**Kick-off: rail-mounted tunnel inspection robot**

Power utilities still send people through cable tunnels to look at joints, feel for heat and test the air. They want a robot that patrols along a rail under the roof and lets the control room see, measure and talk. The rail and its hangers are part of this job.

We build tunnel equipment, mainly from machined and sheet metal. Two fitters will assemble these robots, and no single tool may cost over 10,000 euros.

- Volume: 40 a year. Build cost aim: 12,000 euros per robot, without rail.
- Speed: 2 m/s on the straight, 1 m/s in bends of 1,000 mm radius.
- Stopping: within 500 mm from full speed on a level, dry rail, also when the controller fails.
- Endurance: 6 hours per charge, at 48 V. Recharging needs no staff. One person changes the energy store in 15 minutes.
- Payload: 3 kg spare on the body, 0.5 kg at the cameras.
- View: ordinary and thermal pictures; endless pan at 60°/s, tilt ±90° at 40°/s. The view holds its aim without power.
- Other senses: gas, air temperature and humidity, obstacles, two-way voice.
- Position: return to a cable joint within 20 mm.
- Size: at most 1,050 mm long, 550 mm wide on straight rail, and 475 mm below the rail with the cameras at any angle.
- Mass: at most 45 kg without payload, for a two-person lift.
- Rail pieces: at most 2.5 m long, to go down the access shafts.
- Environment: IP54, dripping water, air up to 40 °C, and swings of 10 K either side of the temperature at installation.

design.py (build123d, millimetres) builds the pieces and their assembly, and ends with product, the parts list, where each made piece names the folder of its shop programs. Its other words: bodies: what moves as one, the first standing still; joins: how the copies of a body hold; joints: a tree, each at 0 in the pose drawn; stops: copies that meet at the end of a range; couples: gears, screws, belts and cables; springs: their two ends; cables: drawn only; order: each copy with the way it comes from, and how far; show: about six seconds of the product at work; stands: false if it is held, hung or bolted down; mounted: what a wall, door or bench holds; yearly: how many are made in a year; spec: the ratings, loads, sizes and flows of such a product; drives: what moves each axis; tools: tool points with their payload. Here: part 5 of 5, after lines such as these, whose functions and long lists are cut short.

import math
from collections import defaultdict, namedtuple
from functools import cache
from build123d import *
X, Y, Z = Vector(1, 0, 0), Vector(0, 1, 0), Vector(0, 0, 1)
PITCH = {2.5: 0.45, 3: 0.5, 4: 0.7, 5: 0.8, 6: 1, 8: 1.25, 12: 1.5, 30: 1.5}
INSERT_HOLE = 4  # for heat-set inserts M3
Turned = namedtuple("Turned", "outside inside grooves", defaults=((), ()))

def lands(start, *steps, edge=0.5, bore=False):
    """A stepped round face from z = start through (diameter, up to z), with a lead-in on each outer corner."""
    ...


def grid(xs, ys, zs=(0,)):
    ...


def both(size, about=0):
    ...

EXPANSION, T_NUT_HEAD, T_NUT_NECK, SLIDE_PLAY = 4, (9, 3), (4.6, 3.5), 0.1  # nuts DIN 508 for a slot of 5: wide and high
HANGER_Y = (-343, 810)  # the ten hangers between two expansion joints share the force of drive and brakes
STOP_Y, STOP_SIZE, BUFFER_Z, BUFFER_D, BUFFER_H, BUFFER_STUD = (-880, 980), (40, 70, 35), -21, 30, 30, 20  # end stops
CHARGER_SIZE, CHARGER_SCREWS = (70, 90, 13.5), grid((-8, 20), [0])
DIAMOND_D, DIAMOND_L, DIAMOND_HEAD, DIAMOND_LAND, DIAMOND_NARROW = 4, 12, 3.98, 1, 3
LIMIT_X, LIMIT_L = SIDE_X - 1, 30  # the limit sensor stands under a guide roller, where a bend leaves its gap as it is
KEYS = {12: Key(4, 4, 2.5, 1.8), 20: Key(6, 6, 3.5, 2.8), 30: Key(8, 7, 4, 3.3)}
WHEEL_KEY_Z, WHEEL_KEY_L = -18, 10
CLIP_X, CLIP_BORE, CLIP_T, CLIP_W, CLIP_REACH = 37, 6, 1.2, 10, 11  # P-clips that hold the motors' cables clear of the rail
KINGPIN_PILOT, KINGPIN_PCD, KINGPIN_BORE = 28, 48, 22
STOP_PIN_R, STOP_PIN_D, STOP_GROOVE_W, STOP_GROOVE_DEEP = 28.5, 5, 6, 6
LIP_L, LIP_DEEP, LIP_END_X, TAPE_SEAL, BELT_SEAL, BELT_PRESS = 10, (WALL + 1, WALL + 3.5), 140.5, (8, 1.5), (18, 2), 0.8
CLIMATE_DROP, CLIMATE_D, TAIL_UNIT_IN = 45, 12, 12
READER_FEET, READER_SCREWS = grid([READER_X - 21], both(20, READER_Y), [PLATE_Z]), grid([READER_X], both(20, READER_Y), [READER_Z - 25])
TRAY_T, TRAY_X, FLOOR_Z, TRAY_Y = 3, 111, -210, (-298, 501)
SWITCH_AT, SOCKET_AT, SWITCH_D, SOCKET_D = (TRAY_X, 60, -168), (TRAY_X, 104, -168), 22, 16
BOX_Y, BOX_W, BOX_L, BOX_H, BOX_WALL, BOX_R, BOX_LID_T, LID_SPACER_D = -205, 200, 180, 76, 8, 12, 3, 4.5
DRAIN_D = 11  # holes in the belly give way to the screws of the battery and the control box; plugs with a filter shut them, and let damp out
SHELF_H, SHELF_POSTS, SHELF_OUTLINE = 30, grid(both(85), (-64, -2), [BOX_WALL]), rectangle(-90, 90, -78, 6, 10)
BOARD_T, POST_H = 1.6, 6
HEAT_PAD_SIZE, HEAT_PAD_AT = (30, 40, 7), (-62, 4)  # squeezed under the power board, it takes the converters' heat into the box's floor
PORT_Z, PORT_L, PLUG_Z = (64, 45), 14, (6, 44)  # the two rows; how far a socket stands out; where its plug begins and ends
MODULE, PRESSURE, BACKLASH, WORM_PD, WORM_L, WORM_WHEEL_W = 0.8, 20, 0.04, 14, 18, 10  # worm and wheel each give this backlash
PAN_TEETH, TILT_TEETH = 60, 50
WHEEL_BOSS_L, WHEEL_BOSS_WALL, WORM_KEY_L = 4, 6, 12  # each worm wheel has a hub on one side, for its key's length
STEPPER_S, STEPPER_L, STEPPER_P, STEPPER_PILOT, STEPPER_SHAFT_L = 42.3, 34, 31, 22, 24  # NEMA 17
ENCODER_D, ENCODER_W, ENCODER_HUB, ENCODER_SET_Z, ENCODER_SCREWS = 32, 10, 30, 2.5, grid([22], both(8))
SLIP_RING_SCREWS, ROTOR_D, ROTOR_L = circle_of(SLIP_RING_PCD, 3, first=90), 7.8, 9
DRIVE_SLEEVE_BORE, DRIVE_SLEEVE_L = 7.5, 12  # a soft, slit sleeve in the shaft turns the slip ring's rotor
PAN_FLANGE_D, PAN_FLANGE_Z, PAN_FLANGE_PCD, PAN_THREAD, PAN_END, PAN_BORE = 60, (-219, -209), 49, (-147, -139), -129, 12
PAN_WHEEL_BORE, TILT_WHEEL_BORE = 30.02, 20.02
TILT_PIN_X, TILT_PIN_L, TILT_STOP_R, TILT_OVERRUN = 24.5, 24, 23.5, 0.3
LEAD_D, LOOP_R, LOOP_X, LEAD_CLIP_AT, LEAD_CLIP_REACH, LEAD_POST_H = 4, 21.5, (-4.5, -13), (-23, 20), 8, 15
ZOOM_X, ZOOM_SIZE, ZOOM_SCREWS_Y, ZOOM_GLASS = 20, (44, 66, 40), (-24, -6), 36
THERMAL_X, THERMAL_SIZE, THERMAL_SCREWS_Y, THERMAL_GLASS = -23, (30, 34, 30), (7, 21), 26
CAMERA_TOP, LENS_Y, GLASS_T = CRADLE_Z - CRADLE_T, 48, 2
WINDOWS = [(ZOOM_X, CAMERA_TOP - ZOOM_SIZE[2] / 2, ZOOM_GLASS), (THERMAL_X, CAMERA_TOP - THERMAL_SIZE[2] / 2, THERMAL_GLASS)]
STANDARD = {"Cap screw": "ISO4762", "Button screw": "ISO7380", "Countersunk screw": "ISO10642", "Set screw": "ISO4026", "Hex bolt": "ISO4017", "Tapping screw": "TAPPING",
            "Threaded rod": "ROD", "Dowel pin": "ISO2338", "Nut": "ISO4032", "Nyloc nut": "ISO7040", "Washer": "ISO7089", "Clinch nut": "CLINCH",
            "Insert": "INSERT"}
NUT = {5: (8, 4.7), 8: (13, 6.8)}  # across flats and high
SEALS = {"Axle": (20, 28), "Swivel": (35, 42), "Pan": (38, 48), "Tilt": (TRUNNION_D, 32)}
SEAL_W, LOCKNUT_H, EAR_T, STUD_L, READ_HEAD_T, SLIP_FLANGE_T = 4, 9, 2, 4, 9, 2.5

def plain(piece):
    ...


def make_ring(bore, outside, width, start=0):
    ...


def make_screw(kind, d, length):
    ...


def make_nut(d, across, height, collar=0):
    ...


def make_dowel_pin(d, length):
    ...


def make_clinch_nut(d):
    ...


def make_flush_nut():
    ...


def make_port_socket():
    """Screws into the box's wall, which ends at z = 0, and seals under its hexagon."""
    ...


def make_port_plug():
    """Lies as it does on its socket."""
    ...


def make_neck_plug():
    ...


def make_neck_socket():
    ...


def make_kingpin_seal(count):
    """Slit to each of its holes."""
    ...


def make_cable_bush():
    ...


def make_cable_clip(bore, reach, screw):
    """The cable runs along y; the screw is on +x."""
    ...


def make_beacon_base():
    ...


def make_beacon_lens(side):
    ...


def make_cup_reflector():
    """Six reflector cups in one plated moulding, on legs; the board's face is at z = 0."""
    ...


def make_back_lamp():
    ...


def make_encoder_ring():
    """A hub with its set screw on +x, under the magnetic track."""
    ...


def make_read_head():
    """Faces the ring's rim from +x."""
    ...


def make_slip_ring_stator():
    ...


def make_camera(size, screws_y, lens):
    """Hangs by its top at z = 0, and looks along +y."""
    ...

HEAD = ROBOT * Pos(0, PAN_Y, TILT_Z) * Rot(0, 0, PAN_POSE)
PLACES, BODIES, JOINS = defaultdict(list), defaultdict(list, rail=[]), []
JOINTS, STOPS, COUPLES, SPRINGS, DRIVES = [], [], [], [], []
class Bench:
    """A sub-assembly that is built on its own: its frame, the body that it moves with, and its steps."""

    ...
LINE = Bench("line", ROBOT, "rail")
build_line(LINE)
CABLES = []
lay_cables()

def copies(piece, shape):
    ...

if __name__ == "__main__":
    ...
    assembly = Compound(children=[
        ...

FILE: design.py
        *copies("Beacon base", make_beacon_base()),  # Beacon base
        *copies("Beacon blue lens", make_beacon_lens(-1)),  # Beacon blue lens
        *copies("Beacon red lens", make_beacon_lens(1)),  # Beacon red lens
        *copies("Cable bush", make_cable_bush()),  # Cable bush
        *copies("Cable clip", make_cable_clip(CLIP_BORE, CLIP_REACH, 4)),  # Cable clip
        *copies("Lead clip", make_cable_clip(LEAD_D, LEAD_CLIP_REACH, 3)),  # Lead clip
        *copies("Front kingpin seal", make_kingpin_seal(3)),  # Front kingpin seal
        *copies("Rear kingpin seal", make_kingpin_seal(4)),  # Rear kingpin seal
        *copies("Motor socket", make_port_socket()),  # Motor socket
        *copies("Motor plug", make_port_plug()),  # Motor plug
        *copies("Battery socket", make_port_socket()),  # Battery socket
        *copies("Battery plug", make_port_plug()),  # Battery plug
        *copies("Aerial socket", make_port_socket()),  # Aerial socket
        *copies("Aerial plug", make_port_plug()),  # Aerial plug
        *copies("Signal socket", make_port_socket()),  # Signal socket
        *copies("Signal plug", make_port_plug()),  # Signal plug
        *copies("Socket nut", make_nut(12, 15, 3)),  # Socket nut
        *copies("Neck plug", make_neck_plug()),  # Neck plug
        *copies("Neck socket", make_neck_socket()),  # Neck socket
        *copies("Cup reflector", make_cup_reflector()),  # Cup reflector
        *copies("Back lamp", make_back_lamp()),  # Back lamp
        *copies("Spot lamp", make_back_lamp()),  # Spot lamp
        *copies("Zoom camera", make_camera(ZOOM_SIZE, ZOOM_SCREWS_Y, 30)),  # Zoom camera
        *copies("Thermal camera", make_camera(THERMAL_SIZE, THERMAL_SCREWS_Y, 20)),  # Thermal camera
        *copies("Zoom window", plain(Turned(lands(0, (ZOOM_GLASS, GLASS_T), edge=0.2)))),  # Zoom window
        *copies("Thermal window", plain(Turned(lands(0, (THERMAL_GLASS, GLASS_T), edge=0.2)))),  # Thermal window
        *copies("Encoder ring", make_encoder_ring()),  # Encoder ring
        *copies("Read head", make_read_head()),  # Read head
        *copies("Slip ring stator", make_slip_ring_stator()),  # Slip ring stator
        *copies("Slip ring rotor", make_ring(5, ROTOR_D, ROTOR_L, -ROTOR_L)),  # Slip ring rotor
        *copies("Drive sleeve", make_ring(DRIVE_SLEEVE_BORE, PAN_BORE, DRIVE_SLEEVE_L, -DRIVE_SLEEVE_L)),  # Drive sleeve
        *copies("Button screw M3x5", make_screw("Button screw", 3, 5)),  # Button screw M3x5
        *copies("Button screw M3x6", make_screw("Button screw", 3, 6)),  # Button screw M3x6
        *copies("Button screw M3x8", make_screw("Button screw", 3, 8)),  # Button screw M3x8
        *copies("Button screw M4x10", make_screw("Button screw", 4, 10)),  # Button screw M4x10
        *copies("Button screw M4x20", make_screw("Button screw", 4, 20)),  # Button screw M4x20
        *copies("Button screw M4x8", make_screw("Button screw", 4, 8)),  # Button screw M4x8
        *copies("Low-head screw", make_screw("Low-head screw", 5, 10)),  # Low-head screw
        *copies("Button screw M5x12", make_screw("Button screw", 5, 12)),  # Button screw M5x12
        *copies("Button screw M5x8", make_screw("Button screw", 5, 8)),  # Button screw M5x8
        *copies("Button screw M6x12", make_screw("Button screw", 6, 12)),  # Button screw M6x12
        *copies("Cap screw M2.5x10", make_screw("Cap screw", 2.5, 10)),  # Cap screw M2.5x10
        *copies("Cap screw M3x10", make_screw("Cap screw", 3, 10)),  # Cap screw M3x10
        *copies("Cap screw M3x12", make_screw("Cap screw", 3, 12)),  # Cap screw M3x12
        *copies("Cap screw M3x16", make_screw("Cap screw", 3, 16)),  # Cap screw M3x16
        *copies("Cap screw M3x6", make_screw("Cap screw", 3, 6)),  # Cap screw M3x6
        *copies("Cap screw M3x8", make_screw("Cap screw", 3, 8)),  # Cap screw M3x8
        *copies("Cap screw M4x10", make_screw("Cap screw", 4, 10)),  # Cap screw M4x10
        *copies("Cap screw M4x12", make_screw("Cap screw", 4, 12)),  # Cap screw M4x12
        *copies("Cap screw M4x16", make_screw("Cap screw", 4, 16)),  # Cap screw M4x16
        *copies("Cap screw M4x35", make_screw("Cap screw", 4, 35)),  # Cap screw M4x35
        *copies("Cap screw M4x40", make_screw("Cap screw", 4, 40)),  # Cap screw M4x40
        *copies("Cap screw M5x10", make_screw("Cap screw", 5, 10)),  # Cap screw M5x10
        *copies("Cap screw M5x16", make_screw("Cap screw", 5, 16)),  # Cap screw M5x16
        *copies("Cap screw M5x20", make_screw("Cap screw", 5, 20)),  # Cap screw M5x20
        *copies("Cap screw M6x25", make_screw("Cap screw", 6, 25)),  # Cap screw M6x25
        *copies("Cap screw M8x50", make_screw("Cap screw", 8, 50)),  # Cap screw M8x50
        *copies("Clinch nut M3", make_clinch_nut(3)),  # Clinch nut M3
        *copies("Clinch nut M4", make_clinch_nut(4)),  # Clinch nut M4
        *copies("Flush nut M4", make_flush_nut()),  # Flush nut M4
        *copies("Countersunk screw M3x8", make_screw("Countersunk screw", 3, 8)),  # Countersunk screw M3x8
        *copies("Countersunk screw M4x12", make_screw("Countersunk screw", 4, 12)),  # Countersunk screw M4x12
        *copies("Countersunk screw M8x50", make_screw("Countersunk screw", 8, 50)),  # Countersunk screw M8x50
        *copies("Dowel pin 10x20", make_dowel_pin(10, 20)),  # Dowel pin 10x20
        *copies("Dowel pin 3x10", make_dowel_pin(3, 10)),  # Dowel pin 3x10
        *copies("Dowel pin 4x12", make_dowel_pin(4, 12)),  # Dowel pin 4x12
        *copies("Dowel pin 5x24", make_dowel_pin(STOP_PIN_D, TILT_PIN_L)),  # Dowel pin 5x24
        *copies("Dowel pin 6x40", make_dowel_pin(6, 40)),  # Dowel pin 6x40
        *copies("Hex bolt M8x65", make_screw("Hex bolt", 8, 65)),  # Hex bolt M8x65
        *copies("Insert M3x4", make_ring(3, INSERT_HOLE, 4, -4)),  # Insert M3x4
        *copies("Nut M8", make_nut(8, *NUT[8])),  # Nut M8
        *copies("Nyloc nut M5", make_nut(5, *NUT[5], 1.5)),  # Nyloc nut M5
        *copies("Nyloc nut M8", make_nut(8, *NUT[8], 2.4)),  # Nyloc nut M8
        *copies("Set screw M3x4", make_screw("Set screw", 3, 4)),  # Set screw M3x4
        *copies("Set screw M3x5", make_screw("Set screw", 3, 5)),  # Set screw M3x5
        *copies("Set screw M4x6", make_screw("Set screw", 4, 6)),  # Set screw M4x6
        *copies("Set screw M6x6", make_screw("Set screw", 6, 6)),  # Set screw M6x6
        *copies("Tapping screw 2.9x9.5", make_screw("Tapping screw", 2.9, 9.5)),  # Tapping screw 2.9x9.5
        *copies("Threaded rod M8x100", make_screw("Threaded rod", 8, 100)),  # Threaded rod M8x100
        *copies("Washer M5", make_ring(5.3, 10, 1)),  # Washer M5
        *copies("Washer M8", make_ring(8.4, 16, 1.6)),  # Washer M8
    ])


# ---------------------------------------------------------------- product
def made(names, material, finish, **more):
    return {name: {"folder": name.lower().replace(" ", "_"), "material": material, "finish": finish, **more} for name in names.split(", ")}


def bought(name, material, finish, grams, *tapped, **more):
    return {"bought": name, "material": material, "finish": finish, "grams": grams, **({"threads": list(tapped)} if tapped else {}), **more}


def thread(d, start, end, male=False, at=(0, 0), pitch=None):
    return {"male": male, "d": d, "pitch": pitch or PITCH[d], "from": [*at[:2], start], "to": [*at[:2], end]}


def panel_pair(name, label, d, pitch, behind, nut, finish, grams):
    return {name: bought(label, "PA6", finish, grams, thread(d, -behind, 0, True, pitch=pitch)), f"{name} nut": bought(label, "brass", "nickel", d * nut / 20, thread(d, 0, nut, pitch=pitch))}


GREY = "#9a9c94 paint"
GEAR_MOTOR = "brushless servo gear motor 48 V 100 W, planetary gearbox 5:1, brake 24 V 6 W 0.5 N m with a hand release that latches, encoder"
STEPPER = "hybrid stepper motor, NEMA 17 flange, 34 long, 24 V 1.5 A, 0.26 N m"
ROLLER = "guide roller 10 x 30 x 10, polyurethane tread on a ball bearing"
STOP_BUTTON = "emergency stop switch, mushroom head 40, hole 22, 2 NC, 3 A"
BEACON = "red and blue LED warning light 12 V 2 W"
SLIP_RING = "capsule slip ring 22 mm, 12 ways, 2 A, with Ethernet"
NECK_COUPLING = "in-line push-pull connector, 12 pins, 2 A, sealed, 10 across, solder cups"
PORTS = {"Motor": "hybrid, 4 pins 10 A and 8 signal pins", "Battery": "L-coded, 4 pins 16 A, two to a pole", "Aerial": "coaxial, 50 ohm", "Signal": "12 pins, 2 A, keyed"}
BEARING_NAMES = {"Axle": ("ball bearing 6002 2RS, 15 x 32 x 9", 30), "Tilt": ("ball bearing 6804 2RS, 20 x 32 x 7", 18), "Swivel": ("angular contact ball bearing 71906, 30 x 47 x 9", 48),
                 "Pan": ("ball bearing 6807 2RS, 35 x 47 x 7", 30), "Worm": ("flanged ball bearing F625 2RS, 5 x 16 x 5", 5)}

product = {
    "name": "Rail-hung tunnel inspection robot",
    "yearly": 40,
    "pieces": {
        **made("Rail", "aluminium 6063-T6", "anodised aluminium"),
        **made("Hanger link, Link gusset, Roof bracket, End stop, Limit flag, Hook, Slip ring bracket", "mild steel S235", "zinc steel"),
        **made("Hanger spring, Arm spring", "stainless steel 304", "stainless steel"),
        **made("Cross member, Side plate", "aluminium 6061-T6", "black anodised"),
        **made("Splice bar, Expansion bar, Axle housing, Wheel hub, Roller bracket, Roller arm, Kingpin housing, Coupling plate, Control box, Worm bracket, Worm cap, Pan housing, Pan inner spacer, "
               "Pan outer spacer, Pan sleeve, Neck disc, Yoke arm, Tilt sleeve, Drive plate, Idle plate", "aluminium 6061-T6", "aluminium"),
        **made("Stub axle, Kingpin, Kingpin washer", "alloy steel 42CrMo4", "blackened steel"),
        **made("Worm", "alloy steel 42CrMo4", "bright steel"),
        **made("Seal sleeve", "stainless steel 420", "ground steel"),
        **made("Eccentric pin, Pan shaft, Drive trunnion, Idle trunnion", "stainless steel 303", "stainless steel"),
        **made("Wheel tyre", "TPU", "#c98a2b rubber"),
        **made("Dock plate, Reader bracket, Receiver bracket, Tail bracket, Pack bracket, Chassis tray, Battery tray, Battery strap, Box lid, Box shelf, Cradle", "aluminium 5052-H32", "aluminium"),
        **made("Pod tub right, Pod tub left, Pod lid right, Pod lid left, Nose cap, Tail cap, Collar, Cheek cover", "PA12", GREY),
        **made("Upper shell right, Upper shell left, Lower shell, Hatch, Keel cover", "ABS", GREY),
        **made("Hatch frame", "ABS", "grey plastic"),
        **made("Headlamp lens right, Headlamp lens left", "resin", "clear"),
        **made("Reflector right, Reflector left", "PA12", "chrome"),  # chrome paint, not plating
        **made("Lamp cap", "PA12", "black plastic"),
        **made("Ranger window, Reader pane", "acrylic", "clear"),
        **made("Head front, Head back", "aluminium A356", GREY),
        **made("Roof membrane, Upper head gasket, Lower head gasket", "rubber EPDM", "black rubber"),
        **made("Box gasket, Hub gasket, Neck gasket, Hatch gasket, Gas gasket, Battery pad", "foam", "black rubber"),  # closed-cell EPDM, drawn unsqueezed
        **made("Power board, Motion board, Head board", "FR4", "green plastic"),
        **made("Lamp board", "FR4", "white plastic"),
        "Wheel gear": bought(GEAR_MOTOR, "steel", "bright steel", 300),
        "Wheel motor": bought(GEAR_MOTOR, "steel", "black paint", 420),
        "Wheel brake": bought(GEAR_MOTOR, "steel", "zinc steel", 170),
        "Wheel encoder": bought(GEAR_MOTOR, "PA6", "black plastic", 30),
        "Gear shaft": bought(GEAR_MOTOR, "steel", "ground steel", 8),
        "Stepper caps": bought(STEPPER, "die-cast aluminium", "aluminium", 53, *[thread(3, 0, -4.5, at=at) for at in grid(both(STEPPER_P / 2), both(STEPPER_P / 2))]),
        "Stepper stator": bought(STEPPER, "laminated steel", "black paint", 163),
        "Stepper shaft": bought(STEPPER, "stainless steel 303", "ground steel", 4),
        **{f"{axis} wheel": bought(f"throated worm wheel, module {MODULE}, {teeth} teeth, one start, right hand, CuSn12, with hub, bore {bore} H7, keyway DIN 6885 {KEYS[bore].wide} JS9", "phosphor bronze", "bronze", grams)
           for axis, teeth, bore, grams in (("Pan", PAN_TEETH, round(PAN_WHEEL_BORE), 123), ("Tilt", TILT_TEETH, round(TILT_WHEEL_BORE), 102))},
        **{f"{kind} bearing {ring} ring": bought(name, "bearing steel", "ground steel", grams * share)
           for kind, (name, grams) in BEARING_NAMES.items() for ring, share in (("inner", 0.4), ("outer", 0.6))},
        **{f"{kind} seal": bought(f"rotary shaft seal {shaft} x {bore} x {SEAL_W}, nbr", "rubber", "black rubber", 3) for kind, (shaft, bore) in SEALS.items()},
        "Roller bearing": bought(ROLLER, "bearing steel", "ground steel", 10),
        "Roller tread": bought(ROLLER, "TPU", "#c98a2b rubber", 12),
        "Axle circlip": bought("retaining clip for a bore of 32 x 1.2, groove 33.7 x 1.3", "spring steel", "blackened spring steel", 2.3, flexible=True),
        "Tilt circlip": bought("retaining clip for a shaft of 20 x 1.2, groove 19 x 1.3", "spring steel", "blackened spring steel", 1.3),
        "Retaining ring": bought("spiral retaining clip for a bore of 47 x 1.75, groove 49.5 x 1.85", "spring steel", "blackened spring steel", 6, flexible=True),
        **{f"Key {key.wide}x{key.high}x{length}": bought(f"feather key DIN 6885 A, {key.wide} x {key.high} x {length}", "steel C45", "bright steel", grams)
           for key, length, grams in zip(KEYS.values(), (WHEEL_KEY_L, WORM_KEY_L, WORM_KEY_L), (1, 3, 4.5))},
        "Locknut": bought("slotted locknut with locking screw KMK 6, M30 x 1.5", "steel C45", "blackened steel", 60, thread(30, 0, LOCKNUT_H)),
        "Stop pin": bought("hardened dowel pin 5 m6 x 16, steel, ISO 8734", "hardened steel, 60 HRC", "ground steel", 2.5),
        "Diamond pin": bought(f"diamond locating pin {DIAMOND_D} x {DIAMOND_L}, shank m6, head f8, hardened steel", "hardened steel, 60 HRC", "ground steel", 1),
        "Wheel washer": bought("hardened clamping washer DIN 6340, 6.4 x 17 x 3", "steel C45", "blackened steel", 4.5),
        "Roller washer": bought("large or penny washer ISO7093 M5, 15 x 1, zinc steel", "mild steel", "zinc steel", 1.2),
        "Bush washer": bought("large or penny washer ISO7093 M6, 18 x 1.6, zinc steel", "mild steel", "zinc steel", 2.8),
        "Spring washer": bought("large or penny washer ISO7093 M8, 24 x 2, zinc steel", "mild steel", "zinc steel", 6.2),
        "Rubber bush": bought("flanged anti-vibration bush 9 x 13 x 20, 60 Shore", "rubber", "black rubber", 1.6),
        "Bush sleeve": bought("spacer sleeve 6.4 x 9 x 16, steel", "mild steel", "zinc steel", 4),
        "Shell spacer": bought("spacer sleeve 4.3 x 10 x 4, ABS", "ABS", "black plastic", 0.3),
        "Lid spacer": bought("spacer sleeve 3.2 x 4.5 x 2, brass", "brass", "brass", 0.1),
        "Seam shim": bought("precision shim 3.2 x 6 x 0.8, stainless", "stainless steel 304", "stainless steel", 0.1),
        "Roller shim": bought("shim ring DIN 988, 10 x 16 x 0.5, stainless", "stainless steel 304", "stainless steel", 0.5),
        "Dock post": bought("spacer sleeve 8.4 x 16 x 36, aluminium", "aluminium", "aluminium", 14),
        "Flush nut M4": bought("flush self-clinching nut M4, for sheet from 2.3, stainless", "stainless steel 303", "stainless steel", 0.5, thread(4, 0, -2.3)),
        "Coupling nut": bought("coupling nut DIN 6334 M8", "mild steel", "zinc steel", 18, thread(8, 0, 24)),
        "Slot nut": bought("T-slot nut for profile, slot 8, M8, steel", "mild steel", "zinc steel", 12.6, thread(8, 1.2, -6.4)),
        "T-nut": bought("T-slot nut DIN 508, M4 for a slot of 5, stainless", "stainless steel 304", "stainless steel", 2.4, thread(4, 0, -T_NUT_NECK[1] - T_NUT_HEAD[1])),
        "Low-head screw": bought("ultra-low head socket screw M5 x 10, head 9 x 1.5, steel", "alloy steel", "zinc steel", 2, thread(5, -10, 0, True)),
        "Buffer": bought(f"rubber buffer {BUFFER_D} x {BUFFER_H}, one stud M8", "rubber", "black rubber", 45, thread(8, -BUFFER_STUD, 0, True)),
        "Code tape": bought("self-adhesive barcode positioning tape 20 mm", "PET", "#c8c8c4 plastic", 14),
        "Heat pad": bought("self-adhesive thermal gap pad {} x {} x {}, insulating, 3 W/m K, 30 Shore 00".format(*HEAT_PAD_SIZE), "silicone", "grey rubber", 24),  # drawn unsqueezed
        **{f"Standoff M3x{height}": bought(f"male-female hexagon standoff M3 x {height} + {STUD_L}, 5.5 across flats, brass", "brass", "brass", height / 5,
                                           thread(3, -STUD_L, 0, True), thread(3, height, height - 5)) for height in (POST_H, LEAD_POST_H, SHELF_H)},
        "Battery": bought("lithium iron phosphate battery pack 48 V 17 Ah, 170 x 335 x 100, 40 A for 10 s, with protection board, thermistor, charge gauge on RS-485, fuse 30 A, charge fuse 5 A and drawer plug",
                          "ABS", "#20456e plastic", 8500),
        "Pack socket": bought("blind-mate drawer socket, floats 1.5 each way, touch-proof, 2 poles 40 A, 4 poles 10 A, 3 signal pins", "PBT-GF30", "black plastic", 45),
        "End seal": bought(f"self-adhesive closed-cell EPDM sealing tape {TAPE_SEAL[0]} x {TAPE_SEAL[1]}, cut to length", "foam", "black rubber", 1.2),
        "Belt seal": bought(f"self-adhesive EPDM sealing strip {BELT_SEAL[0]} x {BELT_SEAL[1]}, cut to length", "rubber EPDM", "black rubber", 25.5),
        "Drain plug": bought(f"push-in rubber breather and drain plug with filter, for a hole of {DRAIN_D}, IP55", "rubber", "grey rubber", 0.6),
        **{f"Charger {part}": bought(f"wireless charging {part} {rating}, gap 5 to 20, potted, IP67", "PA6", "black plastic", 260, *[thread(4, 0, 7, at=at) for at in CHARGER_SCREWS])
           for part, rating in (("receiver", "54.6 V 3 A"), ("transmitter", "180 W, with a socket for the tunnel's supply"))},
        **panel_pair("Main switch", "rotary main switch 22 mm, 60 V DC 32 A", SWITCH_D, 1.5, 16, 4, "black plastic", 45),
        **panel_pair("Charge socket", "charging connector, 16 mm panel socket, keyed, 2 pins, 7 A", SOCKET_D, 1, 14, 3, "nickel", 10),
        **panel_pair("Aerial", "stub aerial 5.8 GHz, M10 stud", 10, 1, TAIL_UNIT_IN, 3, "black plastic", 25),
        **panel_pair("Climate probe", "temperature and humidity probe M12 with filter cap, RS-485, 12 V 0.05 W, IP65", CLIMATE_D, 1, TAIL_UNIT_IN, 3, "grey plastic", 12),
        **panel_pair("Ultrasonic sensor", "ultrasonic obstacle sensor M18, 24 V 0.5 W, PNP, normally closed", 18, 1, 45, 4, "nickel", 35),
        "Stop button body": bought(STOP_BUTTON, "PA6", "black plastic", 14, thread(22, -13, 0, True, pitch=1.5)),
        "Stop button head": bought(STOP_BUTTON, "PA6", "red plastic", 14),
        "Stop button nut": bought(STOP_BUTTON, "PA6", "grey plastic", 4, thread(22, 0, 6, pitch=1.5)),
        "Stop button contacts": bought(STOP_BUTTON, "PA6", "grey plastic", 28),
        "Servo driver": bought("servo driver 48 V 10 A, CANopen, with safe torque off, limit inputs, and a brake output that has its own 24 V supply", "aluminium", "black paint", 75),
        "Computer": bought("embedded computer module 5 V 8 W, with two Ethernet ports, video input and audio", "aluminium", "aluminium", 95),
        "Radio": bought("wireless Ethernet bridge 5.8 GHz, 24 V 4 W", "aluminium", "aluminium", 45),
        "Barcode reader": bought("camera barcode positioning reader 24 V 3 W, reads at 100 +-30 mm, RS-485", "PA6", "black plastic", 170,
                                 threads=[{**thread(4, 0, 0), "from": list(at), "to": list(Vector(at) + X * 7)} for at in READER_SCREWS]),
        "Limit switch": bought("inductive limit sensor M8, 24 V, PNP, normally closed, senses steel at 3 mm", "stainless steel 303", "stainless steel", 12, thread(8, 0, LIMIT_L, True, pitch=1)),
        "Limit switch nut": bought("thin nut ISO 4035 M8 x 1, stainless", "stainless steel 304", "stainless steel", 3, thread(8, 0, 4, pitch=1)),
        "Laser ranger": bought("laser obstacle ranger 12 V 2 W", "PA6", "black plastic", 110),
        "Gas sensor": bought("four-gas sensor module with sampling fan, inlet and outlet in its face, RS-485, 12 V 1 W", "ABS", "grey plastic", 90),
        "Speaker": bought("waterproof loudspeaker 50 mm, 8 ohm, 1 W", "steel", "zinc steel", 35),
        "Microphone": bought("electret microphone 9.7 mm, with leads", "aluminium", "aluminium", 0.7),
        "Beacon base": bought(BEACON, "ABS", "black plastic", 20),
        "Beacon blue lens": bought(BEACON, "PC", "#2040ff plastic", 4),
        "Beacon red lens": bought(BEACON, "PC", "#ff2030 plastic", 4),
        "Cable bush": bought("slit rubber sealing bush for a 12 mm bore and a 4 mm cable", "rubber", "black rubber", 0.6),
        "Cable clip": bought("nylon P-clip 6 mm, 10 wide, M4, black", "PA6", "black plastic", 0.65),
        "Lead clip": bought("nylon P-clip 4 mm, 10 wide, M3, black", "PA6", "black plastic", 0.5),

        **{f"{end} kingpin seal": bought(f"slit rubber sealing insert for a {KINGPIN_BORE} mm bore and {count} cables", "rubber", "black rubber", 4) for end, count in (("Front", 3), ("Rear", 4))},
        **{f"{kind} socket": bought(f"panel socket M12 with leads, {pins}, IP67", "brass", "nickel", 14, thread(12, -BOX_WALL, 0, True), thread(12, 4, PORT_L, True, pitch=1)) for kind, pins in PORTS.items()},
        **{f"{kind} plug": bought(f"cable plug M12, {pins}, IP67", "PA6", "black plastic", 14, thread(12, PLUG_Z[0], PORT_L, pitch=1)) for kind, pins in PORTS.items()},
        "Socket nut": bought("thin locknut M12 x 1.5, brass", "brass", "nickel", 2, thread(12, 0, 3)),
        "Neck plug": bought(NECK_COUPLING, "brass", "nickel", 6),
        "Neck socket": bought(NECK_COUPLING, "brass", "nickel", 6),
        "Cup reflector": bought("six-cup reflector, 57 mm", "PC", "chrome", 14),
        "Back lamp": bought("sealed LED lamp 23 mm, 12 V 1 W", "aluminium", "chrome", 8),
        "Spot lamp": bought("sealed LED spot lamp 23 mm, 12 V 3 W", "aluminium", "chrome", 8),
        "Zoom camera": bought("zoom block camera 1080p, Ethernet, 12 V 4 W", "aluminium", "black paint", 240, *[thread(3, 0, -5, at=(0, y)) for y in ZOOM_SCREWS_Y]),
        "Thermal camera": bought("radiometric thermal camera core 384 x 288, -20 to 150 C +-2 C, UART for temperatures and control, composite video, 5 V 1.5 W", "aluminium", "black paint", 75, *[thread(3, 0, -5, at=(0, y)) for y in THERMAL_SCREWS_Y]),
        "Zoom window": bought("coated glass window 36 x 2", "glass", "clear", 5),
        "Thermal window": bought("germanium window 26 x 2", "glass", "#303038 plastic", 6),
        "Encoder ring": bought("magnetic absolute encoder ring 20 x 32 x 10, with hub", "steel", "blackened steel", 32,
                               threads=[{**thread(3, 0, 0), "from": [ENCODER_HUB / 2, 0, ENCODER_SET_Z], "to": [10, 0, ENCODER_SET_Z]}]),
        "Read head": bought("magnetic absolute encoder read head 5 V", "PA6", "black plastic", 6),
        "Slip ring stator": bought(SLIP_RING, "PA6", "black plastic", 22),
        "Slip ring rotor": bought(SLIP_RING, "PA6", "black plastic", 0.5),
        "Drive sleeve": bought("silicone rubber sleeve 7.5 x 12 x 12", "silicone", "grey rubber", 1),
        **{name: {"bought": f"{STANDARD[kind]} {size}"} for name in sorted(PLACES) for kind, _, size in [name.rpartition(" ")] if kind in STANDARD},
    },
    "bodies": BODIES,
    # Under "press": bearings (k6 shafts, H7 bores, held by shoulder and ring or nut), seals and keys are drawn at their nominal sizes, and inserts are set in hot
    # Under "glue": tape, pads, foam gaskets, seam seals and the roof's membrane are self-adhesive; windows, lamps and lenses lie in silicone
    # Screws in metal go in with medium threadlocker.
    "joins": JOINS,
    # The rail sets each swivel's angle, 0 on this straight length; the range is that of its stop pin, off the rail
    # The robot runs at 2 m/s on the straight, and at 1 m/s in bends of 1,000 radius, whose outer wheels would lift at 1.5.
    # The travel is as long as the line; here it ends at the buffers of one 2 m length
    "joints": JOINTS,
    "stops": STOPS,
    "couples": COUPLES,
    "springs": SPRINGS,
    # Wheel: 0.32 N m x 5, less 5%. Pan and tilt: 0.2 N m at a standstill, 0.13 at speed, through worms of 60 and 50 that pass 40%, and that lock themselves.
    # Both meshes are packed with a clinging synthetic worm grease, NLGI 2, that doesn't fog glass (friction 0.08); it is renewed yearly.
    "drives": DRIVES,
    "tools": [{"on": "Chassis tray-1", "at": LINE.point((0, 290, FLOOR_Z)), "payload_kg": 3},
              {"on": "Zoom camera-1", "at": Bench("head", HEAD, "head").point((ZOOM_X, LENS_Y, WINDOWS[0][1])), "payload_kg": 0.5}],
    # Supply: battery 48 V 17 Ah with a fuse of 30 A, by its drawer socket (40 A), cores of 4 mm2, the main switch and the box's plug (32 A each) to the power board.
    #   The receiver, at the dock, and the socket charge it, 3 A. Its gauge reports charge, current (and so whether it is charging), cell voltages and heat by RS-485;
    #   the motion board also measures its voltage, and the robot turns for the dock at 15%.
    #   48 V drives: four servo drivers, 2.5 A each when rated and 7.3 A for the second of a peak, each by a fuse of 7.5 A, a plug of 10 A and cores of 1.5 mm2.
    #   A chopper with a slow fuse of 3 A holds this rail under 58 V when they brake.
    #   48 V electronics, fuse 5 A: converters for 24 V 4 A and 5 V 2 A. Fuses of 2 A lie before the 2 A plugs of motion board, steppers and brakes,
    #   one of 2.5 A before the computer's 3 A plug, which fits none of this board's 24 V sockets, and one of 0.5 A before the radio.
    #   On the motion board, 1 A lies before each of the head's two 24 V ways through the slip ring, and 0.5 A or less before the sensors' leads.
    #   Motion and head board each make 12 V (lamps, beacon, ranger, gas sensor, climate probe, zoom camera) and 5 V (encoders, thermal camera, logic) from the 24 V.
    # Stop: two relays lie in series in the 48 V of the wheels, and in the 24 V that feeds the brakes' coils, the drivers' safe-torque-off inputs and both steppers.
    #   When either opens, the torque is off and the brakes close, whatever the firmware does and whatever the motors give back.
    #   Each relay hangs on one contact of the button. In the first coil also lies the controller's run switch (the control room's stop, or a lost link),
    #   in the second a watchdog that trips within 0.03 s of its last pulse, and in the line that holds both, the two limit sensors.
    #   They stay open until the motion board has read their mirror contacts, precharged the drivers and armed them again. The precharge has its own switch, which the button blocks.
    #   The steppers' 24 V rises through a soft start, so that cameras, radio and sensors stay live as the relays close.
    # Each wheel: motor, brake and encoder to its servo driver, by an orange cable through the kingpin. The drivers hang on the motion board's CAN line, and brake if it falls silent.
    # Near the line's ends the tape's codes stop the robot. On a flag the relays drop; it then moves only while the controller holds them armed, and the drivers allow 0.3 m/s.
    # Motion board: pan stepper and encoder, barcode reader, battery gauge, limit sensors, headlamps, beacon, ranger, ultrasonic sensor, and gas sensor with climate probe, each by its own lead.
    # Head board, through the slip ring, the neck's plug and the idle trunnion: tilt stepper and encoder, both cameras, spot lamp, back lamps.
    #   It sets the thermal core's range, emissivity and shutter by UART, and passes its temperatures on by CAN: spots and areas at once, a whole frame in 5 s.
    # Computer: speaker, microphone, the cameras' Ethernet and video, and the radio with its aerial.
    # A sheathed lead holds all the cores of its unit, the way back too. The four thin leads from the tail share a plug, and so do those of reader and gauge.
    # The leads' plugs on the boards, and the ties that hold them to the tray, are left out
    "cables": CABLES,
    "order": LINE.steps,
    "show": [{"light": True, "seconds": 0.5}, {"move": {"travel": 590}, "seconds": 1.5}, {"move": {"pan": 100, "tilt": 45}, "seconds": 1.2}, {"move": {"tilt": -50}, "seconds": 1},
             {"move": {"pan": -80, "tilt": 0}, "seconds": 1.3}, {"move": {"travel": 0, "pan": 0}, "seconds": 1.5}],
    "stands": False,
    "mounted": [f"Roof bracket-{k + 1}" for k in range(len(HANGER_Y))],
    # The power is the mean on patrol. IP54: the body is shut by the roof's membrane, the seals at kingpins, neck, seams and hatch, the gas chambers and the drain plugs;
    # control box, head, lamps and bearings have seals of their own.
    "spec": {"grams": 51900, "volts": 48, "watts": 90, "ip": 54, "run_hours": 6},
}
